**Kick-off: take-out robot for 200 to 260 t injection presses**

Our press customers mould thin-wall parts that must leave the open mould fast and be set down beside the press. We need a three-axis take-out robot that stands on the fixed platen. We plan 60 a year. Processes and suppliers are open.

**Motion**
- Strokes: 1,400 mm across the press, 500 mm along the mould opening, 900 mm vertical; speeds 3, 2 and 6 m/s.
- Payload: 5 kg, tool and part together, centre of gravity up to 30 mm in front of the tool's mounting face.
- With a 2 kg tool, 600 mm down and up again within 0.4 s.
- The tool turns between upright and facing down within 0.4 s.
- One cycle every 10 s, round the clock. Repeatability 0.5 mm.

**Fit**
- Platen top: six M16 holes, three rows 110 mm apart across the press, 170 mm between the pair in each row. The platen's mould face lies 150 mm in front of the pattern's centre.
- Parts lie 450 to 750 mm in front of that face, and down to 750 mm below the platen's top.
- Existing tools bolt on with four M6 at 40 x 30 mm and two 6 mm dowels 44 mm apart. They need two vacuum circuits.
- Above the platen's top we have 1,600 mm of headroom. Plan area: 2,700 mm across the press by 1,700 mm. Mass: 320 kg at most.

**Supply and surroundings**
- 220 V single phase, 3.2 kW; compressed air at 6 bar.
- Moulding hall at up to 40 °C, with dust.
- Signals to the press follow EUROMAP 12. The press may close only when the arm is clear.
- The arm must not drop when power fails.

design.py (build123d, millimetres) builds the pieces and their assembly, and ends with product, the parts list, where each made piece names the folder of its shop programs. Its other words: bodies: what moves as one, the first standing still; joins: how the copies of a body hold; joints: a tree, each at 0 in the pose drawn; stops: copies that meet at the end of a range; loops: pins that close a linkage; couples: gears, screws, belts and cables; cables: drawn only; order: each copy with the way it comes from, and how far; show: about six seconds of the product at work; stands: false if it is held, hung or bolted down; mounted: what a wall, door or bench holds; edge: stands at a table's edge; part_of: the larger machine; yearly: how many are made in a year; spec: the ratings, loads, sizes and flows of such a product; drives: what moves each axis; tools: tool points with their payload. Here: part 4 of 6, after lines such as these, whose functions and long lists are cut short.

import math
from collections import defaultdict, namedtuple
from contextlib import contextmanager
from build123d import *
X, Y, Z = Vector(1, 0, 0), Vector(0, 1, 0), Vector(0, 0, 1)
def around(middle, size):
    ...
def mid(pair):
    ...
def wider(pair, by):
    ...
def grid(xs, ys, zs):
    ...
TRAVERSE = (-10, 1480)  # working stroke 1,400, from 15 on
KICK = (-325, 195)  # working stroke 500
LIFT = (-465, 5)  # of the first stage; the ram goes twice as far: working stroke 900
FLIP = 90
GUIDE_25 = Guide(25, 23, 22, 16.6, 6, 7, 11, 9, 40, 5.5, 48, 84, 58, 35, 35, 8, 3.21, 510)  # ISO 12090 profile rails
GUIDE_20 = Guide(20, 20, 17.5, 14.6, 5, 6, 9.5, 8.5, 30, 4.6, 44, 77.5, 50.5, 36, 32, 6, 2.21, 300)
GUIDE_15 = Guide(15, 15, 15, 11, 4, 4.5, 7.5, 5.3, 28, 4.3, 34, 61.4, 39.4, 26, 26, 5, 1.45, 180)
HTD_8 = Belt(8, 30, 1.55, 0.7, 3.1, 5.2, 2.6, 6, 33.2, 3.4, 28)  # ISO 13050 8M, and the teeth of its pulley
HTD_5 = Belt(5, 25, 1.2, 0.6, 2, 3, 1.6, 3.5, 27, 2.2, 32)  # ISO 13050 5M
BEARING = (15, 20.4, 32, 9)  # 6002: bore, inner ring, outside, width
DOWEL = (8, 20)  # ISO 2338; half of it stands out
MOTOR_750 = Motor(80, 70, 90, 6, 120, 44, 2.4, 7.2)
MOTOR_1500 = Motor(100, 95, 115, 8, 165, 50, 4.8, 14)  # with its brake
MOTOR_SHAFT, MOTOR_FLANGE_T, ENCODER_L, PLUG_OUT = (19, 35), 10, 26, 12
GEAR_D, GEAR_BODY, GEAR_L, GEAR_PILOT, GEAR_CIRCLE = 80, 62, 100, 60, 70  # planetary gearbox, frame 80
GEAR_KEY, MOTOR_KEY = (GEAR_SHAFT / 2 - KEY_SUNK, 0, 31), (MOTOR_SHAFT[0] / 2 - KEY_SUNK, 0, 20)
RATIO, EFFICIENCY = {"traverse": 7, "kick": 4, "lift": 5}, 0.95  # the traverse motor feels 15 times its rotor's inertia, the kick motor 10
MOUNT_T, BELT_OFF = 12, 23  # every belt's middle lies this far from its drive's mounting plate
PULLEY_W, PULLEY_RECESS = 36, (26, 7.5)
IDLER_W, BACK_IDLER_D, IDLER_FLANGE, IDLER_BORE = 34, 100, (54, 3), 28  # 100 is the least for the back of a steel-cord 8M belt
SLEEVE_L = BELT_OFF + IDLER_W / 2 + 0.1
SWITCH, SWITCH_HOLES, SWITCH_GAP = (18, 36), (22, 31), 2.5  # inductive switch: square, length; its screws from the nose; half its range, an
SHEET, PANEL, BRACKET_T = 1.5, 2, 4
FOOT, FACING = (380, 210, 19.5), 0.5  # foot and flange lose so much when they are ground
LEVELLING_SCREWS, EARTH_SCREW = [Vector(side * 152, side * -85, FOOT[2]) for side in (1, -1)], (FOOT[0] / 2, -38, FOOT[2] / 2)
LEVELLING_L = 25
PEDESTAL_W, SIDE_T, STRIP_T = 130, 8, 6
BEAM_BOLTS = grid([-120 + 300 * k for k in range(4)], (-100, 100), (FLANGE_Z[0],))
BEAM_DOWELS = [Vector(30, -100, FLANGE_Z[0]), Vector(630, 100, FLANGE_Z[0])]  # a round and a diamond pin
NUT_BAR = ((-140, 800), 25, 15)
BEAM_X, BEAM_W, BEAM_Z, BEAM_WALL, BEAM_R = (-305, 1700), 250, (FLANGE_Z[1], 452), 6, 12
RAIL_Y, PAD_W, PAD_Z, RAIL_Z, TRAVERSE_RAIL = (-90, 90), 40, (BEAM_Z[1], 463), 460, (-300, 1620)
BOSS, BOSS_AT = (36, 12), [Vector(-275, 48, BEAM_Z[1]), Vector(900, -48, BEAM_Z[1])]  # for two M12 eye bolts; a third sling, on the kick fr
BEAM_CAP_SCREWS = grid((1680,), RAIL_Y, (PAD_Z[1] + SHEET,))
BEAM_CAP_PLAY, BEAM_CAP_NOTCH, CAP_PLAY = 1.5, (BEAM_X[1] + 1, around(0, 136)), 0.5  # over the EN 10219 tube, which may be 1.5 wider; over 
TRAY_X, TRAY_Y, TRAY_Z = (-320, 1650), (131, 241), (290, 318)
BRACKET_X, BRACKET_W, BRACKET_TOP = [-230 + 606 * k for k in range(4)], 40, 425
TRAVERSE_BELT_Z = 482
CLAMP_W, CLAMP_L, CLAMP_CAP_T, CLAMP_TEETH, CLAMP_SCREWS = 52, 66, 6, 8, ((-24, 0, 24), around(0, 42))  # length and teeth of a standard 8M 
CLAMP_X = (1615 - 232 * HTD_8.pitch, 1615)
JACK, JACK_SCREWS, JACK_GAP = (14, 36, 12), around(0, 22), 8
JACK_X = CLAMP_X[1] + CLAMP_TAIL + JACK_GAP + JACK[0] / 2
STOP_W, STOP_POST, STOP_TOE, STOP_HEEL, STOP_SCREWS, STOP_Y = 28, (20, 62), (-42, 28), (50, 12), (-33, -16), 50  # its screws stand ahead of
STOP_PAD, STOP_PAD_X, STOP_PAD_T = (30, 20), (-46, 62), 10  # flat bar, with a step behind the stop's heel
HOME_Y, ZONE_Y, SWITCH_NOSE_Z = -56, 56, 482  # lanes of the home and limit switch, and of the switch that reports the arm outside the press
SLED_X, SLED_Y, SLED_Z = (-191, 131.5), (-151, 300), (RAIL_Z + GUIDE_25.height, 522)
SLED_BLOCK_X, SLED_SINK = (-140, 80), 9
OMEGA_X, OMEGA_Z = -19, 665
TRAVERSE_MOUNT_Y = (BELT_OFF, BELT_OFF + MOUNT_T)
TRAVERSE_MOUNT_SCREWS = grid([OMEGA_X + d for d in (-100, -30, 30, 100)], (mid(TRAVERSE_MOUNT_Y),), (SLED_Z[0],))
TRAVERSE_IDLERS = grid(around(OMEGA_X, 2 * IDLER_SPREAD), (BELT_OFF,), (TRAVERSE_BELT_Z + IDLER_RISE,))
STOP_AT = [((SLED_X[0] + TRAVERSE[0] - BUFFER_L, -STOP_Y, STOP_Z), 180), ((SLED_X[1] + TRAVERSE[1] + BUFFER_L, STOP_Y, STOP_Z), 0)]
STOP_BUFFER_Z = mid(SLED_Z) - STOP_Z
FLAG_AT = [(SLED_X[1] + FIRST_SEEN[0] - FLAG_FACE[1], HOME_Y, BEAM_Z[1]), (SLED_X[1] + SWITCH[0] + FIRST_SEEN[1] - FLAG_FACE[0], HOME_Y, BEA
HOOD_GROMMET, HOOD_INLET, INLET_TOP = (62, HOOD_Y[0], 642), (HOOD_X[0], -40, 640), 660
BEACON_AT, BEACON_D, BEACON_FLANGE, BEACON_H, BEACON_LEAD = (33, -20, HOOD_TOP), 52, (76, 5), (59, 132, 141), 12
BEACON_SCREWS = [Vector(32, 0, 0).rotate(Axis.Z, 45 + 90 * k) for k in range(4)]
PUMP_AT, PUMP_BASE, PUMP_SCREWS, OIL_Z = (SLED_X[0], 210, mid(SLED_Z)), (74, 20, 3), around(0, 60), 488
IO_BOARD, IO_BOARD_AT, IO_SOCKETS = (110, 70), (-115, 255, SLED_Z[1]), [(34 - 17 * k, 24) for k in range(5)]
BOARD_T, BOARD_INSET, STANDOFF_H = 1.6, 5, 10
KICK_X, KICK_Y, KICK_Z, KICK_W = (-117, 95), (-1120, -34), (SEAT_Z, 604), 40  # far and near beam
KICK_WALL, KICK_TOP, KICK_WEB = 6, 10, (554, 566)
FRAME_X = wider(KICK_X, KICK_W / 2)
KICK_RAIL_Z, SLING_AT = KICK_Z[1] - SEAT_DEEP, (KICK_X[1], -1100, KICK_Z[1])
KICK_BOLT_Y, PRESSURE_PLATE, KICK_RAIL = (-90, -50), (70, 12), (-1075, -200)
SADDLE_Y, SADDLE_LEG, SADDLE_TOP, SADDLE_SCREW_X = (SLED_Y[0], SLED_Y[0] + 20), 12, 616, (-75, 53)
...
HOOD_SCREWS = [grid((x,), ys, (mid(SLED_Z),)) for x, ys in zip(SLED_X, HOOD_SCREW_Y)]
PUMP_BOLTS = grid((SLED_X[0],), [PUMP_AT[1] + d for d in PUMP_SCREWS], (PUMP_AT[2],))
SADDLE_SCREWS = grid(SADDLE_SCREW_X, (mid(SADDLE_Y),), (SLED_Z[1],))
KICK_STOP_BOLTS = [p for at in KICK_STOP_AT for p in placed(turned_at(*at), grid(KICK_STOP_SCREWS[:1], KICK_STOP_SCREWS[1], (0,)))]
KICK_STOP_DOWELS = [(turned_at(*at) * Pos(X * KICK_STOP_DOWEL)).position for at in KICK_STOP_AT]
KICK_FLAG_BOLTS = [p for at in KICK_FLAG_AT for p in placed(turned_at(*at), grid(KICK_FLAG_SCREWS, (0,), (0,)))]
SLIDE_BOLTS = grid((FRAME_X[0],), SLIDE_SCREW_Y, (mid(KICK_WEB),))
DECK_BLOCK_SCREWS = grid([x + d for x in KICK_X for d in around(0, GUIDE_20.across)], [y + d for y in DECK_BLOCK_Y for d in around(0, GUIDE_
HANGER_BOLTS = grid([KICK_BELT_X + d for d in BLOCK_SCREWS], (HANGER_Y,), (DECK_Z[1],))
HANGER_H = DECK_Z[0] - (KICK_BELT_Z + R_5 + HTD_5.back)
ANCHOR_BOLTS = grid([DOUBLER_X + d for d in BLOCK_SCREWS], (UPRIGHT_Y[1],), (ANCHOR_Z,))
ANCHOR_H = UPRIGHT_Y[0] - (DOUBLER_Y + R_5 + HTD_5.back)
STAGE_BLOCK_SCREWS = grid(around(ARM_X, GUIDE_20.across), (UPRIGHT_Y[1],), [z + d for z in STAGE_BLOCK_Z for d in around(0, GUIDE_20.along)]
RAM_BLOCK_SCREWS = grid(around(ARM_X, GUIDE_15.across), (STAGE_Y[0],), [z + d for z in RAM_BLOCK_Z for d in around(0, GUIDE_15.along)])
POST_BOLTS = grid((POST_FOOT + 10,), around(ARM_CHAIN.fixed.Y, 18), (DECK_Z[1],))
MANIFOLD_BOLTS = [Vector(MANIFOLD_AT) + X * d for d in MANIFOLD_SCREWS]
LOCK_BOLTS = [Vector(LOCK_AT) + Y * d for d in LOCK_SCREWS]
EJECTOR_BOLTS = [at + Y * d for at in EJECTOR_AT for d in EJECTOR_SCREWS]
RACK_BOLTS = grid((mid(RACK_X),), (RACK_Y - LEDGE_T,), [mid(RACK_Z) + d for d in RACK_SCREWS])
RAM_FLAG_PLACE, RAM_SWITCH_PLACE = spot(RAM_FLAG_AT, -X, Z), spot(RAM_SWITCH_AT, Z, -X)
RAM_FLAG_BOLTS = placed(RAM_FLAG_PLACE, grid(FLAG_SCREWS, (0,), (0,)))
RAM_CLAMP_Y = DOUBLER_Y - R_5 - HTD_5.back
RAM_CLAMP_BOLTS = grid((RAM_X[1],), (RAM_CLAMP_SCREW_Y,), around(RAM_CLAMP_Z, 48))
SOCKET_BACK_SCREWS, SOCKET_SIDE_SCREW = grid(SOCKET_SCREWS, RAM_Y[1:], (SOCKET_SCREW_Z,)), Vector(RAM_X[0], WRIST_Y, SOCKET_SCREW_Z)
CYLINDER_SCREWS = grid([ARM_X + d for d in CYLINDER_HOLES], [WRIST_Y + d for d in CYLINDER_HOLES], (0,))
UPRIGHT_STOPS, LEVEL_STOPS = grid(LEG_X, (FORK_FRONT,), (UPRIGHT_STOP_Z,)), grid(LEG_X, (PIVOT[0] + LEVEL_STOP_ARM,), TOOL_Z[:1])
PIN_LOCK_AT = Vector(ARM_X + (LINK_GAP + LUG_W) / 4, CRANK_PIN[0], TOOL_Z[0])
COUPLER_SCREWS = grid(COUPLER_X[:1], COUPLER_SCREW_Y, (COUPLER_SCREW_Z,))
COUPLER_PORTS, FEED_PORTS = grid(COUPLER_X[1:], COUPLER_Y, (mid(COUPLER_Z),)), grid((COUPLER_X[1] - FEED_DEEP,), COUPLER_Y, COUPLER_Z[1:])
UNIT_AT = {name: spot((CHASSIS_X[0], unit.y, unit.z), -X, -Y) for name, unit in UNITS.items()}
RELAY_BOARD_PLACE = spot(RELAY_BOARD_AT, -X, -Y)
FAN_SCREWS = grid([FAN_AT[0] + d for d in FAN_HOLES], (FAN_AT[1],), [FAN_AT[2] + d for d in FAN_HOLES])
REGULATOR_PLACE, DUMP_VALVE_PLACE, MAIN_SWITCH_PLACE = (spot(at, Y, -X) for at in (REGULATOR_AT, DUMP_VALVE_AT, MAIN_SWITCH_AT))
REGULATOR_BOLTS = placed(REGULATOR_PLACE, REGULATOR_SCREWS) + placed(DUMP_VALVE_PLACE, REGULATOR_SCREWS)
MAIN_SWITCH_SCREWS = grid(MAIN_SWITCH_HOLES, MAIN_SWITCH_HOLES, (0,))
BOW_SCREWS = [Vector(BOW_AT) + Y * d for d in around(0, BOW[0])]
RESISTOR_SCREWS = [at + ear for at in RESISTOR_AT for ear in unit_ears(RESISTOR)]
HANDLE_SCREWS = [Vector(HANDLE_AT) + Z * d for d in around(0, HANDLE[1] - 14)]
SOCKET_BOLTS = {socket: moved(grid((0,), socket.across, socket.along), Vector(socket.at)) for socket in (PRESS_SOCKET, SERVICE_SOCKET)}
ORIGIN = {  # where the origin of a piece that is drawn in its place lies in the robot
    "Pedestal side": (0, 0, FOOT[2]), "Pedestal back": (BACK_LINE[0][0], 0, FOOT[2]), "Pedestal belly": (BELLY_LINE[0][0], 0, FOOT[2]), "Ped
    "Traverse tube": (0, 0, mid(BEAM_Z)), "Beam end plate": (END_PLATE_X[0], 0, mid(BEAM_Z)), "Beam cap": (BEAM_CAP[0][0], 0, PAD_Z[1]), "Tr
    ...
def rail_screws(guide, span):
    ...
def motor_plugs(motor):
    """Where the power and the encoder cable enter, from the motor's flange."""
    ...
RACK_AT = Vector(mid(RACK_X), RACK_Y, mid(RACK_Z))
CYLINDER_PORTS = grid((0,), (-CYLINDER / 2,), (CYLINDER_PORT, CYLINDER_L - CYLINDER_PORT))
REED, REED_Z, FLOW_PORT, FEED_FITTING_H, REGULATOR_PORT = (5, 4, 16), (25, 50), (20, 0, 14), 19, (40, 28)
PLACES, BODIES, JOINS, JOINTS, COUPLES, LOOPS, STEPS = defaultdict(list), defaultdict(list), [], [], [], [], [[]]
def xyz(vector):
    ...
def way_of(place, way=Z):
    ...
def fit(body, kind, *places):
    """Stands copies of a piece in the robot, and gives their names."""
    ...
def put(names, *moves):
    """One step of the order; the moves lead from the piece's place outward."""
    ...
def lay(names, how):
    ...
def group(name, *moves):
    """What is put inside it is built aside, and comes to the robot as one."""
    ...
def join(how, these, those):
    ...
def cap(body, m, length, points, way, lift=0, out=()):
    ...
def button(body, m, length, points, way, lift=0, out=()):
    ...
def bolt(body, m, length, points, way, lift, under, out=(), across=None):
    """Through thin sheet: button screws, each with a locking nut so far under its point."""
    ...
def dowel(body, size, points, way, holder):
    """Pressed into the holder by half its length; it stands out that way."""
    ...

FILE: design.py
def joint(name, kind, on, moves, at, axis, span=None, **more):
    JOINTS.append({"name": name, "type": kind, "on": on, "moves": moves, "at": xyz(at), "axis": xyz(axis), **({"range": list(span)} if span else {}), **more})


def fit_rails(body, kind, guide, span, length, *places):
    put(fit(body, kind, *places), way_of(places[0]) * 40)
    cap(body, guide.screw, length, [p for place in places for p in placed(place, rail_screws(guide, span))], way_of(places[0]))


def fit_idler(body, name, kind, point, way, washers=1):
    """An idler on two bearings, on a sleeve that one screw holds to its plate."""
    place, wheel_z = spot(point, way), around(BELT_OFF, IDLER_W)
    with group(name, way * 50):
        wheel = put(fit(name, kind, place * Pos(Z * BELT_OFF)))
        for z, side in ((wheel_z[0], -1), (wheel_z[1] - BEARING[3], 1)):
            outer = fit(name, "Bearing outer ring", place * Pos(Z * z))
            put(outer + fit(body, "Bearing inner ring", place * Pos(Z * z)), way * side * 20)
            join("press", outer, wheel)
        put(fit(body, "Idler sleeve", place), way * -50)
        for k in range(washers):
            put(fit(body, "Idler washer", place * Pos(Z * (SLEEVE_L + 2 * k))), way * 10)
    button(body, 10, 55, [point], way, SLEEVE_L + 2 * washers)
    joint(name, "hinge", body, name, Vector(point) + way * BELT_OFF, way)
    return wheel[0]


def fit_servo(body, axis, place, motor, size, pulley_kind, teeth_across):
    """Gearbox, pulley or pinion, and motor of one axis. Gives the motor's parts, that wheel, and the motor's two plugs."""
    way, rotor_body, pulley_body, name = way_of(place), f"{axis} rotor", f"{axis} {pulley_kind.split()[0].lower()}", axis.capitalize()
    shaft, flange = spot(place.position, way, teeth_across), place * Pos(-Z * GEAR_L)
    hub, output = fit(rotor_body, f"{name} gearbox input", place), fit(pulley_body, f"{name} gearbox output", shaft)
    put(fit(body, f"{name} gearbox", place) + hub + output, way * -60)
    button(body, 6, 20, placed(place, square(GEAR_CIRCLE)), way, MOUNT_T)
    put(fit(pulley_body, "Shaft key", shaft * Pos(GEAR_KEY)), teeth_across * 20)
    pulley, floor = put(fit(pulley_body, pulley_kind, shaft), way * 50), MOUNT_T + BELT_OFF + PULLEY_W / 2 - PULLEY_RECESS[1]
    put(fit(pulley_body, "Pulley washer", shaft * Pos(Z * floor)), way * 20)
    button(pulley_body, 8, 16, [place.position], way, floor + 2)
    with group(f"{axis} motor", way * -50):
        parts = put(fit(body, f"Motor {size}", flange) + fit(rotor_body, f"Rotor {size}", flange))
        put(fit(rotor_body, "Shaft key", flange * Pos(MOTOR_KEY)), way_of(flange, X) * 20)
    cap(body, motor.screw, 25, placed(flange, square(motor.circle)), -way, MOTOR_FLANGE_T)
    joint(pulley_body, "hinge", body, pulley_body, place.position, way)
    joint(rotor_body, "hinge", body, rotor_body, flange.position, way)
    COUPLES.append({"follows": rotor_body, "drive": pulley_body, "ratio": RATIO[axis], "between": hub + output, "unit": True})
    return parts, pulley[0], placed(flange, motor_plugs(motor))


def fit_switches(body, *places):
    put(fit(body, "Limit switch", *places), way_of(places[0]) * 30)
    cap(body, 3, 25, [p for place in places for p in placed(place, grid(SWITCH_HOLES, (0,), (SWITCH[0],)))], way_of(places[0]))
    return [(place * Pos(SWITCH[1], 0, SWITCH[0] / 2)).position for place in places]


def fit_clamp_cap(body, belt, place):
    """place: the middle of the clamp's grooved face."""
    top, way = place * Pos(Z * (HTD_8.land + HTD_8.back)), way_of(place)
    join("clamp", put(fit(body, "Clamp cap", top), way * 30), [belt])
    cap(body, 5, 20, placed(top, grid(*CLAMP_SCREWS, (CLAMP_CAP_T,))), way)


def fit_grip(body, place, aside):
    """place: on the belt's back, facing away from it. The grip goes in between the belt's runs."""
    face, way = place * Pos(-Z * (HTD_5.back + HTD_5.land)), way_of(place)
    grip = put(fit(body, "Belt grip", face), way * -5, aside * 50)
    cap(body, 4, 16, placed(face, grid(*GRIP_SCREWS, (-GRIP[2],))), -way)
    return grip[0]


def fit_jack(body, place):
    put(fit(body, "Jack block", place), way_of(place) * 30)
    cap(body, 5, 20, placed(place, grid((0,), JACK_SCREWS, (JACK[2],))), way_of(place))
    cap(body, 6, 40, placed(place, [(JACK[0] / 2, 0, JACK[2] / 2)]), way_of(place, X))


def fit_board(body, kind, size, place):
    way = way_of(place)
    put(fit(body, "Board standoff", *[place * Pos(p) for p in board_holes(size)]), way * 12)
    put(fit(body, kind, place * Pos(Z * STANDOFF_H)), way * 30)
    button(body, 3, 6, placed(place, board_holes(size, STANDOFF_H + BOARD_T)), way)


def fit_wrap(body, kind, *sides):
    """A bent sheet with a side welded to each edge."""
    wrap, names = put(fit(body, kind)), [put(fit(body, side, place), way * 30) for side, place, way in sides]
    join("weld", sum(names, []), wrap)
    return names


def fit_earth_stud(body, sheet, point, way):
    """Pressed in from outside. The lead's ring lies under the nut on bare metal, and is not drawn"""
    join("press", put(fit(body, "Earth stud", spot(point, way)), way * -15), sheet)
    put(fit(body, "Locking nut M4", spot(Vector(point) + way * PANEL, way)), way * 15)


def chain_headings(chain, travel):
    """Each link's angle to the fixed end: a straight run, a bend at the links' stops, and a straight run to the moving end."""
    gap = chain.moving - chain.fixed
    along, across, straight, sweep = gap.dot(chain.heading) + travel, gap.dot(chain.inward), chain.links / 2, 180
    for _ in range(80):
        headings = [min(max((k - straight) * chain.bend, 0), sweep) for k in range(chain.links)]
        short, wide = (goal - chain.pitch * sum(part(math.radians(h)) for h in headings) for goal, part in ((along, math.cos), (across, math.sin)))
        straight += short / (2.5 * chain.pitch)
        sweep -= math.degrees(wide / (chain.pitch * (1 + headings.count(sweep))))
    return headings


def chain_bends(chain, travel):
    """At the near pin of each link but the first, which stays with the fixed end."""
    headings = chain_headings(chain, travel)
    return [after - before for before, after in zip(headings, headings[1:])]


def fit_chain(chain, fixed_body, moving_body, lengths, nutted):
    """Gives the body and the place of each link, from the fixed end on. nutted: the end that lies on thin sheet.
    The links snap on to each other by their pins; "opened" stands for that"""
    name, axis, pin, links = chain.name.lower(), chain.heading.cross(chain.inward), chain.fixed, []
    for moving, body, kind in ((False, fixed_body, "fixed end"), (True, moving_body, "moving end")):
        lay(fit(body, f"{chain.name} {kind}", chain_end(chain, moving)), "opened")
        screws = (body, 4, lengths[moving], chain_screws(chain, moving), chain.inward, chain.wall)
        bolt(*screws, PANEL) if kind == nutted else button(*screws)
    for k, heading in enumerate(chain_headings(chain, 0)):
        body, turn = f"{name} link {k + 1}" if k else fixed_body, Axis((0, 0, 0), axis)
        place = spot(pin, chain.inward.rotate(turn, heading), chain.heading.rotate(turn, heading))
        lay(fit(body, f"{chain.name} link", place), "opened")
        links.append((body, place))
        pin = (place * Pos(X * chain.pitch)).position
    for (carrier, _), (body, place), bend in zip(links, links[1:], chain_bends(chain, 0)):
        joint(body, "hinge", carrier, body, place.position, axis, (round(-0.1 - bend, 2), round(chain.bend + 0.1 - bend, 2)), limp=True)
    LOOPS.append({"between": [body, moving_body], "at": xyz(chain.moving), "axis": xyz(axis)})  # the moving end's bracket pivots both ways
    return links


FRAME, SLED, DECK, STAGE, RAM, WRIST = "frame", "traverse carriage", "kick carriage", "first stage", "ram", "flip plate"
joint("traverse", "slide", FRAME, SLED, (0, RAIL_Y[0], RAIL_Z + GUIDE_25.rail_h), X, TRAVERSE)
joint("kick", "slide", SLED, DECK, (KICK_X[0], mid(DECK_BLOCK_Y), KICK_RAIL_Z + GUIDE_20.rail_h), Y, KICK)
joint("lift", "slide", DECK, STAGE, (ARM_X, STAGE_RAIL_Y + GUIDE_20.rail_h, mid(STAGE_BLOCK_Z)), Z, LIFT)
joint("ram", "slide", STAGE, RAM, (ARM_X, RAM_RAIL_Y + GUIDE_15.rail_h, mid(RAM_BLOCK_Z)), Z, LIFT)
joint("flip", "hinge", RAM, WRIST, (ARM_X, *PIVOT), X, (0, FLIP))

# ---- Pedestal and beam
foot = put(fit(FRAME, "Pedestal foot", (0, 0, 0)))
sides = put(fit(FRAME, "Pedestal side", *grid((0,), around(0, PEDESTAL_W - SIDE_T), FOOT[2:])), Z * 60)
back, belly = put(fit(FRAME, "Pedestal back"), Z * 340), put(fit(FRAME, "Pedestal belly"), Z * 340)
flange = put(fit(FRAME, "Pedestal flange"), Z * 60)
join("weld", sides, foot + back + belly + flange)
join("weld", foot, back + belly)
cap(FRAME, 16, LEVELLING_L, LEVELLING_SCREWS, Z, LEVELLING_L - FOOT[2])  # they jack the foot off the platen
cap(FRAME, 6, 12, [EARTH_SCREW], X)
join("press", put(fit(FRAME, "Beam dowel", BEAM_DOWELS[0]) + fit(FRAME, "Diamond pin", spot(BEAM_DOWELS[1], Z, BEAM_DOWELS[1] - BEAM_DOWELS[0])), Z * 40), flange)
with group("traverse beam", Z * 60):
    tube = put(fit(FRAME, "Traverse tube"))
    join("weld", put(fit(FRAME, "Rail pad", *grid((0,), RAIL_Y, PAD_Z[:1])), Z * 40), tube)
    join("weld", put(fit(FRAME, "Stop pad", *[Pos(-Z * STOP_PAD_T) * turned_at(*at) for at in STOP_AT]), Z * 40), tube)
    join("weld", put(fit(FRAME, "Lifting boss", *BOSS_AT), Z * 40), tube)
    join("weld", put(fit(FRAME, "Beam end plate"), X * -40), tube)
    put(fit(FRAME, "Nut bar", *grid((0,), {p.Y for p in BEAM_BOLTS}, (BEAM_Z[0] + BEAM_WALL,))), X * (BEAM_X[1] - NUT_BAR[0][0] + 20))
cap(FRAME, 12, 35, BEAM_BOLTS, -Z)
fit_rails(FRAME, "Traverse rail", GUIDE_25, TRAVERSE_RAIL, 25, *[Pos(mid(TRAVERSE_RAIL), y, RAIL_Z) for y in RAIL_Y])
for x in SLED_BLOCK_X[::-1]:
    put(fit(SLED, "Traverse block", *grid((x,), RAIL_Y, (RAIL_Z,))), X * (TRAVERSE_RAIL[0] - GUIDE_25.length - x))
put(fit(FRAME, "Traverse clamp", *CLAMP_AT), Z * 30)
put(fit(FRAME, "Slide washer", *moved(CLAMP_BOLTS, Z * CLAMP_H)), Z * 10)
cap(FRAME, 6, 40, CLAMP_BOLTS, Z, CLAMP_H + WASHER_6[2])
fit_jack(FRAME, Pos(JACK_X, 0, BEAM_Z[1]))
put(fit(FRAME, "Switch flag", *FLAG_AT) + fit(FRAME, "Zone cam", Z * BEAM_Z[1]), Z * 40)
button(FRAME, 4, 8, FLAG_BOLTS, Z, PANEL)
traverse_belt = lay(fit(FRAME, "Traverse belt", spot((CLAMP_X[0], 0, TRAVERSE_BELT_Z), -Y, X)), "threaded")[0]
for place in CLAMP_AT:
    fit_clamp_cap(FRAME, traverse_belt, place * Pos(Z * CLAMP_H))
put(fit(FRAME, "Traverse stop", *[turned_at(*at) for at in STOP_AT]), Z * 80)
cap(FRAME, 8, 45, STOP_BOLTS, Z, STOP_TOE[1])
traverse_buffers = [put(fit(FRAME, "Traverse buffer", place * spot((0, 0, STOP_BUFFER_Z), -X)), way_of(place, -X) * 20)[0] for place in (turned_at(*at) for at in STOP_AT)]
with group("beam cap", X * 80):
    fit_wrap(FRAME, "Beam cap", *[("Beam cap side", Vector(ORIGIN["Beam cap"]) + Y * side * (BEAM_W / 2 + BEAM_CAP_PLAY + SHEET / 2), Y * side) for side in (-1, 1)])
button(FRAME, 5, 12, BEAM_CAP_SCREWS, Z)
with group("traverse tray", Y * 40):
    tray = put(fit(FRAME, "Traverse tray"))
    join("weld", put(fit(FRAME, "Tray bracket", *grid(BRACKET_X, (BEAM_W / 2,), (TRAY_Z[0] - BRACKET_T,))), Z * -160), tray)
button(FRAME, 6, 12, BRACKET_BOLTS, Y, BRACKET_T)

# ---- Traverse carriage
with group("traverse carriage", Z * 80):
    sled = put(fit(SLED, "Traverse carriage"))[0]
    with group("traverse mount", Z * 70):
        put(fit(SLED, "Traverse mount"))
        traverse_idlers = [fit_idler(SLED, f"traverse idler {k + 1}", "Back idler", point, -Y) for k, point in enumerate(TRAVERSE_IDLERS)]
    put(fit(SLED, "Kick mount"), Z * 30)
    cap(SLED, 6, 35, TRAVERSE_MOUNT_SCREWS + KICK_MOUNT_SCREWS, -Z)
cap(SLED, 6, 20, SLED_BLOCK_SCREWS, Z, -SLED_SINK)
kick_motor, kick_pulley, kick_plugs = fit_servo(SLED, "kick", spot((KICK_MOUNT_X[1], KICK_BELT_Y[1], KICK_BELT_Z), -X, Z), MOTOR_750, "750 W", "Pulley 5M", Z)
traverse_motor, traverse_pulley, traverse_plugs = fit_servo(SLED, "traverse", spot((OMEGA_X, TRAVERSE_MOUNT_Y[1], OMEGA_Z), -Y, -X), MOTOR_750, "750 W", "Pulley 8M", Z)
traverse_loop = lay(fit(SLED, "Traverse belt loop", spot((OMEGA_X, 0, TRAVERSE_BELT_Z), -Y, X)), "threaded")[0]
zone_switch, home_switch = (fit_switches(SLED, spot((x, y, SWITCH_NOSE_Z), way, Z))[0] for x, y, way in zip(SLED_X, (ZONE_Y, HOME_Y), (-X, X)))
fit_board(SLED, "Sensor board", IO_BOARD, Pos(IO_BOARD_AT))

# ---- Kick frame
far_beam, _ = put(fit(SLED, "Far kick beam") + fit(SLED, "Near kick beam"), Z * 100)
put(fit(SLED, "Pressure plate", *grid(KICK_X, (mid(KICK_BOLT_Y),), KICK_Z[1:])), Z * 30)
cap(SLED, 10, 110, grid(KICK_X, KICK_BOLT_Y, KICK_Z[1:]), Z, PRESSURE_PLATE[1])
put(fit(SLED, "Saddle"), Z * 110)
cap(SLED, 8, 110, SADDLE_SCREWS, Z, SADDLE_TOP - SLED_Z[1])
put(fit(SLED, "Tie plate"), Y * -40)
cap(SLED, 6, 30, TIE_SCREWS, -Y)
fit_rails(SLED, "Rail 20", GUIDE_20, KICK_RAIL, 20, *[spot((x, mid(KICK_RAIL), KICK_RAIL_Z), Z, Y) for x in KICK_X])
for y in DECK_BLOCK_Y[::-1]:
    put(fit(DECK, "Block 20", *[spot((x, y, KICK_RAIL_Z), Z, Y) for x in KICK_X]), Y * (TIE_Y[0] - GUIDE_20.length - y))
put(fit(SLED, "Tension slide"), X * -30)
cap(SLED, 6, 25, SLIDE_BOLTS, -X, MOUNT_T)
fit_jack(SLED, spot((FRAME_X[0], KICK_JACK_Y, mid(KICK_WEB)), -X, -Y))
kick_belt = lay(fit(SLED, "Kick belt", spot((KICK_BELT_X, KICK_BELT_Y[0], KICK_BELT_Z), X, Y)), "threaded")[0]
kick_idler = fit_idler(SLED, "kick idler", "Flanged idler", (KICK_MOUNT_X[0], KICK_BELT_Y[0], KICK_BELT_Z), -X, washers=2)  # set into the slack belt's loop, then screwed on
dowel(SLED, DOWEL, KICK_STOP_DOWELS, Z, far_beam)
kick_buffers, kick_switches = [], []
for place in (turned_at(*at) for at in KICK_STOP_AT):
    put(fit(SLED, "Kick stop", place), Z * 60)
    kick_buffers += put(fit(SLED, "Kick buffer", place * spot((0, 0, KICK_BUFFER_Z), -X)), way_of(place, -X) * 20)
    kick_switches += fit_switches(SLED, spot((FRAME_X[0], (place * Pos(X * KICK_SWITCH_AT)).position.Y, KICK_SWITCH_NOSE), -X, -Z))
cap(SLED, 8, 100, KICK_STOP_BOLTS, Z, KICK_STOP[1])
with group("kick tray", Z * -2, X * -120):
    tray = put(fit(SLED, "Kick tray"))
    join("weld", put(fit(SLED, "Tray arm", *grid(KICK_X[:1], TRAY_ARM_Y, KICK_Z[:1])), Z * -20), tray)
button(SLED, 5, 10, grid(TRAY_ARM_BOLTS, TRAY_ARM_Y, KICK_Z[:1]), -Z, BRACKET_T)

# ---- Kick carriage and first stage
with group("kick carriage", Z * 320):
    deck = put(fit(DECK, "Kick carriage"))[0]
    dowel(DECK, DOWEL, UPRIGHT_DOWELS, -Y, deck)
    put(fit(DECK, "Upright"), Y * -220)
    cap(DECK, 6, 30, UPRIGHT_SCREWS, -Y)
    put(fit(DECK, "Upright brace"), Y * 140)
    cap(DECK, 8, 35, BRACE_SCREWS, -Y)
    cap(DECK, 8, 25, BRACE_TOP_SCREWS, Z, -BRACE_SINK)
    put(fit(DECK, "Cheek"), Z * 280)
    cap(DECK, 6, 25, CHEEK_SCREWS, X)
    hanger_at, anchor_at = spot((KICK_BELT_X, HANGER_Y, DECK_Z[0] - HANGER_H), Z, Y), spot((DOUBLER_X, UPRIGHT_Y[0] - ANCHOR_H, ANCHOR_Z), Y, Z)
    put(fit(DECK, "Belt hanger", hanger_at), Z * -30)
    cap(DECK, 6, 30, HANGER_BOLTS, Z)
    put(fit(DECK, "Belt anchor", anchor_at), Y * -30)
    cap(DECK, 6, 30, ANCHOR_BOLTS, Y)
    with group("lift drive", Z * 220):
        put(fit(DECK, "Lift mount"))
        lift_motor, pinion, lift_plugs = fit_servo(DECK, "lift", spot((LIFT_MOUNT_X[1] - MOUNT_T, *LIFT_PINION), X, -Z), MOTOR_1500, "1.5 kW", "Pinion", Y)
    cap(DECK, 6, 30, CHEEK_FOOT_SCREWS + LIFT_MOUNT_SCREWS, -Z)
    lift_buffers = [put(fit(DECK, "Lift buffer", spot((LIFT_BUFFER_X, mid(UPRIGHT_Y), z), way)), way * 20)[0] for z, way in zip(UPRIGHT_Z, (-Z, Z))]
    lift_switches = fit_switches(DECK, *[spot((LIFT_SWITCH_NOSE, UPRIGHT_Y[1], z), Y, X) for z in LIFT_SWITCH_Z])
    put(fit(DECK, "Kick flag", *[turned_at(*at) for at in KICK_FLAG_AT]), Z * 20)
    button(DECK, 4, 8, KICK_FLAG_BOLTS, Z, PANEL)
    # The first stage is hung at the bench, where the lift mount's screws are open from below and the backlash is set.
    with group("first stage", Y * -220):
        stage = put(fit(STAGE, "First stage"))[0]
        put(fit(STAGE, "Ram block", *[spot((ARM_X, RAM_RAIL_Y, z), Y, Z) for z in RAM_BLOCK_Z]), Y * -30)
        cap(STAGE, 4, 10, RAM_BLOCK_SCREWS, Y, STAGE_WALLS[1])
        dowel(STAGE, DOWEL, [RACK_AT], Y, stage)
        rack = put(fit(STAGE, "Rack", RACK_AT), Y * 30)[0]
        cap(STAGE, 6, 16, RACK_BOLTS, -Y)
        fit_rails(STAGE, "Stage rail", GUIDE_20, STAGE_RAIL, 20, spot((ARM_X, STAGE_RAIL_Y, mid(STAGE_RAIL)), Y, Z))
        for z, end, side in zip(STAGE_BLOCK_Z, STAGE_RAIL, (-1, 1)):
            put(fit(DECK, "Stage block", spot((ARM_X, STAGE_RAIL_Y, z), Y, Z)), Z * (end + side * GUIDE_20.length - z))
        put(fit(STAGE, "End block", (ARM_X, DOUBLER_Y, ARM_Z[0] + END_T)), Z * -60)
        put(fit(STAGE, "Tension block"), Z * 60)
        put(fit(STAGE, "Idler slide"), X * 30)
        put(fit(STAGE, "Slide washer", *[spot(point, -X) for point in TAKE_UP_LOCKS]), X * -10)
        cap(STAGE, 6, 40, TAKE_UP_LOCKS, -X, WASHER_6[2])
        end_plates, doubling_idlers = [], []
        for k, (face, way, length) in enumerate(zip(ARM_Z, (-Z, Z), (70, 100))):
            doubling_idlers.append(fit_idler(STAGE, f"doubling idler {k + 1}", "Flanged idler", (STAGE_X[1], DOUBLER_Y, DOUBLER_Z[k]), X))
            end_plates += put(fit(STAGE, "End plate", (ARM_X, DOUBLER_Y, face - END_T * k)), way * 30)
            cap(STAGE, 6, length, grid(END_SCREW_X, (mid(STAGE_WEB),), (face,)), way)
            put(fit(STAGE, "Lift dog", spot(Vector(*DOG_AT, face) - way * END_T, -way)), Y * 30)
            cap(STAGE, 6, 20, [(*DOG_AT, face)], way)
        ram_buffer = put(fit(STAGE, "Lift buffer", (*RAM_BUFFER_AT, ARM_Z[0] + END_T)), Z * 20)[0]
        doubling_belt = lay(fit(STAGE, "Doubling belt", spot((DOUBLER_X, DOUBLER_Y, DOUBLER_Z[0]), X, Z)), "threaded")[0]
        cap(STAGE, 6, 35, [(*DRAW_SCREW_AT, ARM_Z[1])], Z)
    cap(DECK, 5, 16, STAGE_BLOCK_SCREWS, Y, -BLOCK_SINK, [Y * 150])
cap(DECK, 5, 16, DECK_BLOCK_SCREWS, Z, -BLOCK_SINK)
ram_switch = fit_switches(DECK, RAM_SWITCH_PLACE)[0]
kick_grip = fit_grip(DECK, hanger_at, -X)
anchor_grip = fit_grip(DECK, anchor_at, Z * 3)

# ---- Ram
with group("ram", Z * (ARM_Z[1] - RAM_Z[0] + 20)):
    put(fit(RAM, "Ram"))
    fit_rails(RAM, "Ram rail", GUIDE_15, RAM_RAIL, 16, spot((ARM_X, RAM_RAIL_Y, mid(RAM_RAIL)), Y, Z))
catch = put(fit(RAM, "Ram catch"), Y * -80)[0]
button(RAM, 6, 25, CATCH_SCREWS, -X, CATCH_X[1] - CATCH_X[0])
put(fit(RAM, "Switch flag", RAM_FLAG_PLACE), Y * -80)
button(RAM, 4, 8, RAM_FLAG_BOLTS, -X, PANEL)
put(fit(RAM, "Ram clamp"), Y * -50)
button(RAM, 5, 16, RAM_CLAMP_BOLTS, X, RAM_CLAMP_FOOT[0])
ram_grip = fit_grip(RAM, spot((DOUBLER_X, RAM_CLAMP_Y, RAM_CLAMP_Z), -Y, Z), X)
put(fit(RAM, "Chain riser"), Y * -50)
for x, way in zip(RAM_X, (-X, X)):
    button(RAM, 5, 10, grid((x,), (WRIST_Y,), RISER_SCREW_Z), way, PANEL)

# ---- Wrist
ROD, LINK, CYLINDER_AT = "flip rod", "flip link", spot((ARM_X, WRIST_Y, SOCKET_Z[0]), -Z, X)
FLOW_AT = [spot(point, Y, spout) for point, spout in zip(placed(CYLINDER_AT, CYLINDER_PORTS), (X + Z, -Z))]
pivot, crank_pin, rod_pin = (Vector(ARM_X, *at) for at in (PIVOT, CRANK_PIN, ROD_PIN))

with group("wrist", Z * -30):
    fork = put(fit(RAM, "Wrist fork"))[0]
    put(fit(RAM, "Stop nut", *[spot(point, -Y, Z) for point in UPRIGHT_STOPS]), Y * -10)
    upright_stops = put(fit(RAM, "Stop bolt", *[spot((p.X, TOOL_Y[1] + STOP_HEAD[1], p.Z), -Y, Z) for p in UPRIGHT_STOPS]), Y * -20)
    with group("cylinder", Z * 90, Y * -4, Z * 70):
        cylinder = fit(RAM, "Flip cylinder", CYLINDER_AT) + fit(ROD, "Piston rod", CYLINDER_AT)
        put(cylinder + fit(RAM, "Reed switch", *[CYLINDER_AT * Pos(Z * z) for z in REED_Z]))
        put(fit(RAM, "Flow control", *FLOW_AT), Y * 15)
        clevis = put(fit(ROD, "Clevis", (ARM_X, WRIST_Y, CLEVIS_TOP)), Z * -20)
        cap(ROD, 8, 20, [(ARM_X, WRIST_Y, CLEVIS_TOP)], -Z, CLEVIS_HEAD)
        with group("link", Z * -30):
            link = put(fit(LINK, "Flip link", spot(crank_pin, X, rod_pin - crank_pin)))
            join("press", put(fit(LINK, "Link bush", *[spot(eye - X * (LINK_BUSH[2] / 2), X) for eye in (crank_pin, rod_pin)]), X * 20), link)
        join("press", put(fit(ROD, "Link pin", spot(rod_pin - X * (LINK_PIN[1] / 2), X)), X * 35), clevis)
    put(fit(RAM, "Wrist socket"), Z * 30)
    cap(RAM, 5, 90, CYLINDER_SCREWS, Z, SOCKET_SINK_Z)
    with group("flip plate", Y * -60):
        tool_plate = put(fit(WRIST, "Tool plate"))
        for way in (-X, X):
            join("press", put(fit(WRIST, "Pivot bush", spot(pivot + way * ((FORK_GAP - SIDE_PLAY) / 2), -way)), way * 25), tool_plate)
        level_stops = put(fit(WRIST, "Stop screw", *[spot((p.X, p.Y, PIVOT[1] + PIVOT[0] - FORK_LAND - STOP_SCREW[1]), -Z) for p in LEVEL_STOPS]), Z * -20)
        put(fit(WRIST, "Stop nut", *[spot(point, -Z, X) for point in LEVEL_STOPS]), Z * -15)
    put(fit(RAM, "Pivot pin", spot((FORK_X[1], *PIVOT), X)), X * 65)
    put(fit(RAM, "Pivot clip", spot((FORK_X[1] - CLIP_GROOVE[0], *PIVOT), -X, -Z)), Z * 20)
    join("press", put(fit(WRIST, "Link pin", spot(crank_pin - X * (LINK_PIN[1] / 2), X)), X * 50), tool_plate)
    put(fit(WRIST, "Pin lock", spot((PIN_LOCK_AT.X, CRANK_PIN[0], CRANK_PIN[1] - (LINK_PIN[0] - PIN_PLAY) / 2 - PIN_LOCK[1]), -Z)), Z * -20)
    with group("coupler block", X * 30):
        put(fit(RAM, "Coupler block"))
        put(fit(RAM, "Feed fitting", *[spot(point, Z, Y) for point in FEED_PORTS]), Z * 15)
        put(fit(RAM, "Tool coupler", *[spot(point, X, Z) for point in COUPLER_PORTS]), X * 15)
    cap(RAM, 4, 12, COUPLER_SCREWS, X, COUPLER_FOOT_T)
button(RAM, 6, 20, SOCKET_BACK_SCREWS, Y, WRIST_Y + SOCKET[1] / 2 - RAM_Y[1])
button(RAM, 5, 16, [SOCKET_SIDE_SCREW], -X, RAM_X[0] - ARM_X + SOCKET[0] / 2)
joint(ROD, "slide", RAM, ROD, (ARM_X, WRIST_Y, FORK_TOP), -Z)
joint(LINK, "hinge", WRIST, LINK, crank_pin, X)
LOOPS.append({"between": [LINK, ROD], "at": xyz(rod_pin), "axis": xyz(X)})

# ---- Valves, brackets and chains
put(fit(DECK, "Valve manifold", MANIFOLD_AT), Z * 60)
cap(DECK, 4, 30, MANIFOLD_BOLTS, Z, MANIFOLD[2])
put(fit(DECK, "Ejector", *EJECTOR_AT), Z * 60)
cap(DECK, 4, 50, EJECTOR_BOLTS, Z, EJECTOR[2])
put(fit(DECK, "Silencer", *[spot(at + Vector(EJECTOR[0] / 2, 0, EJECTOR[2] / 2), X) for at in EJECTOR_AT]), X * 15)
put(fit(DECK, "Shut-off valve", SHUT_OFF_AT), Z * 60)
put(fit(DECK, "Air fitting", Vector(SHUT_OFF_AT) + Z * SHUT_OFF_H[0]), Z * 20)
put(fit(DECK, "Lock block", LOCK_AT), Z * 60)
cap(DECK, 6, 35, LOCK_BOLTS, Z, LOCK_BLOCK[2])
put(fit(DECK, "Arm chain post"), Z * 60)
cap(DECK, 5, 12, POST_BOLTS, Z, BRACKET_T)
put(fit(DECK, "Kick chain arm"), X * -30)
button(DECK, 5, 12, KICK_ARM_SCREWS, -X)
traverse_links = fit_chain(TRAVERSE_CHAIN, FRAME, SLED, (12, 12), "fixed end")
kick_links = fit_chain(KICK_CHAIN, SLED, DECK, (12, 8), "fixed end")
arm_links = fit_chain(ARM_CHAIN, DECK, RAM, (8, 10), "moving end")

# ---- Cabinet
with group("cabinet", X * -60):
    shell = put(fit(FRAME, "Cabinet shell"))
    join("weld", put(fit(FRAME, "Cabinet rib", *grid((CABINET_X[1] - PANEL,), RIB_Y, RIB_Z[:1])), X * -20, Y * 400), shell)
    join("press", put(fit(FRAME, "Clinch nut", *[spot(point + X * 2 * PANEL, X) for point in LID_SCREWS]), X * 8, Y * 600), shell)
    with group("cabinet front", Y * -30):
        front = put(fit(FRAME, "Cabinet front"))
        join("weld", put(fit(FRAME, "Hinge pin half", *[spot(point, Z, Y) for point in HINGE_AT]), Y * -20), front)
    join("weld", front + put(fit(FRAME, "Cabinet back"), Y * 30), shell)
    join("press", put(fit(FRAME, "Chassis standoff", *[spot(point, -X) for point in CHASSIS_POSTS]), X * 30), shell)
    put(fit(FRAME, "Cabinet hanger"), X * 30)
    button(FRAME, 8, 20, HANG_LOWER, -X, RIB[1])
    for kind, thread, y, z in GLANDS:
        put(fit(FRAME, kind, spot((CABINET_X[1], y, z), X)), X * 20)
        put(fit(FRAME, f"Gland nut M{thread}", spot((CABINET_X[1] - PANEL, y, z), -X)), X * -20, Z * 20, X * -330)
    for kind, socket, length in (("Press socket", PRESS_SOCKET, 12), ("Service socket", SERVICE_SOCKET, 8)):
        put(fit(FRAME, kind, spot(socket.at, X, Y)), X * 30)
        bolt(FRAME, socket.screw, length, SOCKET_BOLTS[socket], X, socket.flange[2], PANEL, [X * -330], across=Y)
    lay(fit(FRAME, "Outlet grommet", spot(CABINET_OUTLET, X, Y)), "opened")  # folded, and let spring open in its hole
    for at in RESISTOR_AT[::-1]:
        put(fit(FRAME, "Brake resistor", at), Z * 40, X * -260)
    bolt(FRAME, 4, 10, RESISTOR_SCREWS, -Z, PANEL, EAR_T, [Z * 40, X * -260])
    put(fit(FRAME, "Stop button", spot(STOP_BUTTON_AT, Y, X)), Y * 20)
    put(fit(FRAME, "Stop contacts", spot(STOP_BUTTON_AT, Y, X)), Y * -20, X * -100)
    put(fit(FRAME, "Main contacts", MAIN_SWITCH_PLACE), Y * -60, Z * 20, X * -300)
    put(fit(FRAME, "Main switch", MAIN_SWITCH_PLACE), Y * 30)
    button(FRAME, 4, 16, placed(MAIN_SWITCH_PLACE, MAIN_SWITCH_SCREWS), Y, MAIN_SWITCH[1])
    put(fit(FRAME, "Filter regulator", REGULATOR_PLACE) + fit(FRAME, "Dump valve", DUMP_VALVE_PLACE), Y * 30)
    bolt(FRAME, 4, 10, REGULATOR_BOLTS, Y, 2, PANEL, [X * -330])
button(FRAME, 8, 35, HANG_BOLTS, -X, RIB[1])
with group("chassis", X * -330):
    put(fit(FRAME, "Chassis"))
    for name, unit in UNITS.items():
        put(fit(FRAME, name, UNIT_AT[name]), X * -30)
    button(FRAME, 4, 6, [p for name, unit in UNITS.items() for p in placed(UNIT_AT[name], unit_ears(unit))], -X, EAR_T)
    cap(FRAME, 5, 12, [EARTH_STUD], -X)
    put(fit(FRAME, "Earth nut", spot(Vector(EARTH_STUD) + X * BRACKET_T, X)), X * 15)
    fit_board(FRAME, "Relay board", RELAY_BOARD, RELAY_BOARD_PLACE)
button(FRAME, 5, 10, CHASSIS_POSTS, -X, CABINET_X[1] - CHASSIS_X[0])
put(fit(FRAME, "Fan frame", spot(FAN_AT, -Y, X)) + fit(FRAME, "Fan rotor", spot(FAN_AT, -Y, X)), Y * -5, X * -150)
put(fit(FRAME, "Fan filter", spot(Vector(FAN_AT) + Y * PANEL, Y, X)), Y * 20)
bolt(FRAME, 4, 35, FAN_SCREWS, Y, PANEL + FILTER_EAR, FAN[1], [X * -150])

# ---- Covers
DOOR, LATCH = "door", "latch"
with group("door", Z * 20, Y * -40):
    door = put(fit(DOOR, "Cabinet door"))
    join("weld", put(fit(DOOR, "Hinge socket half", *[spot(point, Z, -X) for point in HINGE_AT]), X * 20), door)
    fit_earth_stud(DOOR, door, DOOR_STUD, Y)
    join("glue", put(fit(DOOR, "Door seal", ORIGIN["Cabinet door"]), Y * 20), door)
    handle = put(fit(DOOR, "Door handle", spot(HANDLE_AT, -Y, X)) + fit(LATCH, "Door lever", spot(LATCH_AT, -Y, X)), Y * -30)
    bolt(DOOR, 3, 10, HANDLE_SCREWS, -Y, 4, PANEL)
cam = put(fit(LATCH, "Latch cam", spot(LATCH_AT + Y * LATCH_DEEP, Y, X)), Y * 15, X * -100)
button(LATCH, 5, 8, [LATCH_AT], Y, LATCH_DEEP + LATCH_CAM[2], [X * -100])
joint(DOOR, "hinge", FRAME, DOOR, HINGE_AT[0], Z, (0, DOOR_OPEN), after={LATCH: 90}, lifts_off=True, holds_by=cam + front)
joint(LATCH, "hinge", DOOR, LATCH, LATCH_AT, -Y, (0, 90), holds_by=handle)
with group("lid", X * -30):
    fit_earth_stud(FRAME, put(fit(FRAME, "Cabinet lid")), LID_STUD, X)
    put(fit(FRAME, "Lid handle", spot(BOW_AT, -X, Y)), X * -20)
    button(FRAME, 5, 10, BOW_SCREWS, X, PANEL)
button(FRAME, 4, 8, LID_SCREWS, -X)
put(fit(SLED, "Oil pump", spot(PUMP_AT, -X, -Y)), X * -20)
button(SLED, 4, 12, PUMP_BOLTS, -X, PUMP_BASE[2])
with group("hood", Z * 320):
    hood_sides = fit_wrap(SLED, "Hood", ("Hood vent side", ORIGIN["Hood vent side"], X), ("Hood far side", ORIGIN["Hood far side"], -X))
    join("clamp", put(fit(SLED, "Inlet edging", spot((*HOOD_INLET[:2], INLET_TOP - INLET_W / 2), X, Y)), Z * -170), hood_sides[1])
    put(fit(SLED, "Spare grommet", spot(HOOD_GROMMET, -Y)), Y * -10)
    put([name for part in ("base", "lens", "cap") for name in fit(SLED, f"Beacon {part}", BEACON_AT)], Z * 30)
    bolt(SLED, 3, 12, moved(BEACON_SCREWS, Vector(BEACON_AT)), Z, BEACON_FLANGE[1], SHEET, [Z * -300])
for screws, way in zip(HOOD_SCREWS, (-X, X)):
    button(SLED, 4, 10, screws, way, SHEET + 0.1)
with group("kick cap", Y * -60):
    fit_wrap(SLED, "Kick cap", *[("Kick cap side", (x, *ORIGIN["Kick cap"][1:]), way) for x, way in zip(wider(FRAME_X, CAP_PLAY + SHEET / 2), (-X, X))])
button(SLED, 5, 10, KICK_CAP_SCREWS, Z)
put(fit(DECK, "Motor cover"), Z * 180)
for y, way in zip(LIFT_MOUNT_Y, (-Y, Y)):
    button(DECK, 4, 8, grid(MOTOR_COVER_SCREWS[:1], (y,), MOTOR_COVER_SCREWS[1]), way, SHEET)
put(fit(STAGE, "Arm cover"), Y * -140)
button(STAGE, 4, 8, grid(COVER_X[1:], COVER_SCREW_Y, wider(ARM_Z, -END_T / 2)), X)
button(STAGE, 4, 8, grid((COVER_SCREW_X,), COVER_Y[:1], wider(ARM_Z, -END_T / 2)), -Y)


# ================================================================ Cables and tubes
# Each is tied to the combs at both ends of its chains, and every 150 along its way; ties, ferrules and plugs are not drawn


POWER, SIGNAL, AIR, CLEAR_TUBE, EARTH = "black rubber", "#55585c plastic", "#1d5fc4 plastic", "#c9ccd0 plastic", "#7fb51e plastic"
CABLES = []


def run(body, d, *corners):
    """Points and directions along straight runs; each corner is bent at a little over three diameters."""
    corners = [Vector(corner) for corner in corners]
    ways = [(b - a).normalized() for a, b in zip(corners, corners[1:])]
    points = [(corners[0], ways[0])]
    for corner, came, goes in zip(corners[1:], ways, ways[1:]):
        reach = max(1, 3.2 * d * math.tan(math.radians(came.get_angle(goes)) / 2))
        points += [(corner - came * reach, came), (corner + goes * reach, goes)]
    points.append((corners[-1], ways[-1]))
    return [[body, xyz(p), xyz(way)] for k, (p, way) in enumerate(points) if k == 0 or (p - points[k - 1][0]).dot(way) > 1]


def in_chain(chain, links, across, inward=0):
    return [[body, xyz((place * Pos(chain.pitch / 2, across, inward)).position), xyz(way_of(place, X))] for body, place in links]


def cable(d, finish, *stretches):
    """A stretch is (body, corner, corner, ...), or the points that in_chain gives."""
    CABLES.append({"d": d, "finish": finish, "through": [point for s in stretches for point in (run(s[0], d, *s[1:]) if isinstance(s, tuple) else s)]})


def terminal(name, row, aside=0):
    """On the step above (row 1) or below (row -1) a unit's front."""
    unit = UNITS[name]
    return Vector(CHASSIS_X[0] - unit.depth + 6, unit.y + aside, unit.z + row * (unit.height / 2 - 7))


def jumper(d, finish, start, end, x):
    """Out from one terminal to the plane x, and back in to another."""
    start, end = Vector(start), Vector(end)
    cable(d, finish, (FRAME, start, (x, start.Y, start.Z), (x, end.Y, end.Z), end))


def to_hood(d, lane, *start):
    """Along the tray and through the traverse chain; gives the stretches, and the point where the cable leaves the chain."""
    y, floor, pin = mid(TRAY_Y) + lane, TRAY_Z[0] + PANEL + d / 2 + 1, TRAVERSE_CHAIN.fixed
    along = [(0, y, floor), (pin.X - 170, y, floor), (pin.X - 90, y, pin.Z), (pin.X - 20, y, pin.Z)]
    return [(FRAME, *start, *along), in_chain(TRAVERSE_CHAIN, traverse_links, lane)], Vector(TRAVERSE_CHAIN.moving.X - 20, y, TRAVERSE_CHAIN.moving.Z)


def from_cabinet(d, lane, start):
    y, z = mid(TRAY_Y) + lane, CABINET_OUTLET[2]
    return to_hood(d, lane, start, (-560, start.Y, start.Z), (-560, y, z), (-280, y, z))


def to_kick_carriage(d, lane, *start):
    """Up from the last start point, out of the hood, along the tray and through the kick chain."""
    x, y, z, floor, pin = mid(KICK_TRAY_X) + lane, HOOD_INLET[1] - lane, HOOD_INLET[2], KICK_Z[0] + PANEL + d / 2 + 1, KICK_CHAIN.fixed
    rise = Vector(start[-1])
    along = [(rise.X, rise.Y, z), (rise.X, y, z), (x, y, z), (x, -260, floor), (x, pin.Y + 160, floor), (x, pin.Y + 85, pin.Z), (x, pin.Y + 20, pin.Z)]
    return [(SLED, *start, *along), in_chain(KICK_CHAIN, kick_links, lane)], Vector(x, KICK_CHAIN.moving.Y + 15, KICK_CHAIN.moving.Z)


def to_wrist(d, finish, across, inward, port, in_ram, *outside):
    """From a port of the manifold through the arm chain and down the ram; in_ram: x and y there, and z in its outlet."""
    up, down = ARM_CHAIN.fixed + Vector(inward, -across, 0), ARM_CHAIN.moving + Vector(-inward, -across, 0)
    (port_y, port_z), (x, y, z) = port, in_ram
    deck = (DECK, (MANIFOLD_X[0], port_y, port_z), (up.X, port_y, port_z), (up.X, up.Y, port_z), up - Z * 10)
    ram = (RAM, down - Z * 10, (down.X, down.Y, RAM_Z[1] + 70), (x, y, RAM_Z[1] + 20), (x, y, z), *outside)
    cable(d, finish, deck, in_chain(ARM_CHAIN, arm_links, across, inward), ram)


MANIFOLD_X, MANIFOLD_Y = around(MANIFOLD_AT[0], MANIFOLD[0]), around(MANIFOLD_AT[1], MANIFOLD[1])
IO_TOP, RELAY_TOPS = Vector(IO_BOARD_AT) + Z * (STANDOFF_H + BOARD_T + 8), placed(RELAY_BOARD_PLACE, [(*at, STANDOFF_H + BOARD_T + 8) for at in RELAY_SOCKETS])

# ---- In the cabinet
pendant, mains = (Vector(CABINET_X[1], y, z) for _, _, y, z in GLANDS[:2])
line, load = placed(MAIN_SWITCH_PLACE, [(d, d, -PANEL - MAIN_SWITCH_BODY[1]) for d in (-14, 14)])
cable(MAINS_D, POWER, (FRAME, mains + X * 25, (line.X, mains.Y, mains.Z), (line.X, -90, line.Z), line))
end = terminal("Breaker", -1)
cable(7, POWER, (FRAME, load, (load.X, -100, load.Z), (-460, end.Y, 290), (-460, end.Y, end.Z), end))
earth, lid, stud_end, beam = Vector(EARTH_STUD) - X * 5, Vector(LID_STUD) + X * 10, Vector(DOOR_STUD) + Y * 10, HANG_LOWER[0] - X * (RIB[1] + 4.4)
jumper(3.5, EARTH, mains - X * 12, earth, -480)
jumper(3.5, EARTH, beam, earth + Z * -3, -505)
cable(3.5, EARTH, (FRAME, earth + Y * 3, earth + Vector(-170, 3, 0), (-540, lid.Y, 400), (-600, lid.Y, 400), (-600, lid.Y, lid.Z), lid))  # slack enough to take the lid off
cable(3.5, EARTH, (FRAME, earth + Z * 3, earth + Vector(-70, 0, 3), (-440, earth.Y, 615), (stud_end.X, earth.Y, 615), (stud_end.X, earth.Y, 595)), (DOOR, stud_end + Y * 12, stud_end))
jumper(7, POWER, terminal("Breaker", 1), terminal("Mains filter", 1), -445)
jumper(7, POWER, terminal("Mains filter", -1), terminal("Contactor", -1), -460)
jumper(7, POWER, terminal("Contactor", 1), terminal("Second contactor", -1), -480)
jumper(5, POWER, terminal("Mains filter", -1, -15), terminal("Power supply", -1, -30), -450)
for k, name in enumerate(("Traverse drive", "Kick drive", "Lift drive")):
    jumper(7, POWER, terminal("Second contactor", 1, 12 * k - 12), terminal(name, 1, -12), -555 - 9 * k)
    jumper(4, SIGNAL, terminal("Safety relay", 1, 6 * k + 6), terminal(name, 1), -585 - 5 * k)
    jumper(5, SIGNAL, terminal("Motion controller", 1, 12 * k), terminal(name, 1, 12), -545)
jumper(4, SIGNAL, terminal("Power supply", -1, 30), terminal("Motion controller", -1, -45), -410)
jumper(4, SIGNAL, terminal("Power supply", -1, 18), terminal("Safety relay", 1, -18), -470)
jumper(4, SIGNAL, terminal("Safety relay", -1, 18), terminal("Stop relay", -1, -7), -470)
jumper(4, SIGNAL, terminal("Power supply", -1, 6), RELAY_TOPS[0], -480)
jumper(4, SIGNAL, terminal("Safety relay", -1, -10), terminal("Contactor", -1, 12), -495)
jumper(4, SIGNAL, terminal("Safety relay", -1, -18), terminal("Second contactor", -1, 12), -470)
jumper(6, SIGNAL, terminal("Safety relay", 1, -6), terminal("Motion controller", -1, -10), -480)
jumper(6, SIGNAL, terminal("Motion controller", -1, 30), RELAY_TOPS[1], -536)
jumper(6, SIGNAL, pendant - X * 10, terminal("Motion controller", -1, -28), -495)
jumper(4, SIGNAL, pendant + Vector(-10, 0, 8), terminal("Stop relay", 1, -6), -515)
jumper(4, SIGNAL, Vector(CABINET_X[1] - 10, *GLANDS[-1][2:]), terminal("Stop relay", 1, 6), -500)
jumper(4, SIGNAL, Vector(PRESS_SOCKET.at) + Vector(-14, 0, 12), terminal("Safety relay", -1), -525)
jumper(4, SIGNAL, Vector(PRESS_SOCKET.at) + Vector(-14, 0, -12), terminal("Stop relay", -1), -535)
jumper(6, SIGNAL, Vector(SERVICE_SOCKET.at) - X * 14, terminal("Motion controller", -1, 45), -545)
for aside, end, x in zip((-8, 8), RELAY_TOPS[2:], (-430, -415)):
    jumper(7, SIGNAL, Vector(PRESS_SOCKET.at) + Vector(-14, aside, 0), end, x)
contacts, fan = Vector(STOP_BUTTON_AT) - Y * 47, Vector(FAN_AT) + Vector(0, -12, FAN[0] / 2)
for at, end, x in zip(RESISTOR_AT, (terminal("Lift drive", -1, 28), terminal("Traverse drive", -1, 20)), (-549, -540)):
    start = at + Vector(0, RESISTOR.height / 2, 15)
    cable(6, POWER, (FRAME, start, start + Y * 50, start + Vector(0, 50, 60), (x, end.Y, 380), (x, end.Y, end.Z), end))
end = terminal("Stop relay", -1, 7)
cable(5, SIGNAL, (FRAME, contacts, (contacts.X, end.Y, contacts.Z), (contacts.X, end.Y, end.Z), end))
end = terminal("Power supply", 1)
cable(4, SIGNAL, (FRAME, fan, fan + Z * 30, (fan.X, end.Y, end.Z), end))

# ---- Motors and encoders
for d, lane, aside, plug in zip((9, 6.5), (26, 36), (-10, 10), traverse_plugs):
    stretches, out = from_cabinet(d, lane, terminal("Traverse drive", -1, aside))
    cable(d, POWER, *stretches, (SLED, out, out - X * 60, (plug.X, plug.Y, out.Z), plug - Z * 10))
for d, lane, aside, plug in zip((9, 6.5), (-35, -26), (-10, 10), kick_plugs):
    stretches, out = from_cabinet(d, lane, terminal("Kick drive", -1, aside))
    cable(d, POWER, *stretches, (SLED, out, (-40, out.Y, out.Z), (-40, out.Y, 610), (plug.X, out.Y, 610), plug + Y * 10))
for d, lane, aside, x, kick_lane, plug in zip((10, 6.5), (-16, -6), (-10, 10), (-129, -141), (-6, -16), lift_plugs):
    stretches, out = from_cabinet(d, lane, terminal("Lift drive", -1, aside))
    further, out = to_kick_carriage(d, kick_lane, out, (x, out.Y, out.Z))
    cable(d, POWER, *stretches, *further, (DECK, out, out + Y * 85, (plug.X, -635, plug.Z), plug - Y * 10))

# ---- Signals
stretches, out = from_cabinet(10, 15, terminal("Motion controller", -1, 12))
cable(10, SIGNAL, *stretches, (SLED, out, (-100, out.Y, out.Z), (-100, 236, IO_TOP.Z)))
stretches, out = to_kick_carriage(8, 4, (-140, 236, IO_TOP.Z), (-117, 165, IO_TOP.Z))
cable(8, SIGNAL, *stretches, (DECK, out, out + Y * 70, (-175, -615, 662), (-175, -433, 662), (MANIFOLD_X[0], -433, 662)))
inputs = [IO_TOP + Vector(socket) for socket in IO_SOCKETS]
tail, end = home_switch, inputs[0]
cable(4, SIGNAL, (SLED, tail, tail + Z * 15, (125, tail.Y + 22, tail.Z + 15), (125, 70, tail.Z + 15), (125, 120, 590), (125, end.Y, 590), (end.X, end.Y, 590), end))
tail, end = zone_switch, inputs[1]
cable(4, SIGNAL, (SLED, tail, tail + Z * 13, (-180, tail.Y + 10, tail.Z + 13), (-180, 150, tail.Z + 13), (-180, end.Y, 610), (end.X, end.Y, 610), end))
beacon, end = Vector(BEACON_AT) + Z * 20, inputs[2]
cable(4, SIGNAL, (SLED, beacon, beacon - Z * 70, (end.X, 120, beacon.Z - 70), (end.X, end.Y, 660), end))
tip, root = kick_switches
for lead, z, end in zip(([tip, (tip.X, tip.Y, 591), (tip.X, -200, 591), (-153, -170, 591)], [root, (root.X, root.Y, 597), (-153, -160, 597)]), (591, 597), inputs[3:]):
    cable(4, SIGNAL, (SLED, *lead, (-153, -100, z), (-153, -20, z + 30), (-153, 160, z + 30), (end.X, end.Y, z), end))
low, high = lift_switches
cable(4, SIGNAL, (DECK, low, (*LEAD_HOLE[:2], low.Z), (*LEAD_HOLE[:2], 664), (LEAD_HOLE[0], MANIFOLD_Y[0], 664)))
cable(4, SIGNAL, (DECK, ram_switch, ram_switch - X * 14, (-132, -650, 665), (-132, -474, 665), (MANIFOLD_X[0], -474, 665)))
cable(4, SIGNAL, (DECK, high, high + X * 14, (high.X + 14, high.Y, 658), (high.X + 14, MANIFOLD_Y[0], 658)))
reed, side = (CYLINDER_AT * Pos(0, CYLINDER / 2, REED_Z[0] - REED[2] / 2)).position, RAM_X[1]
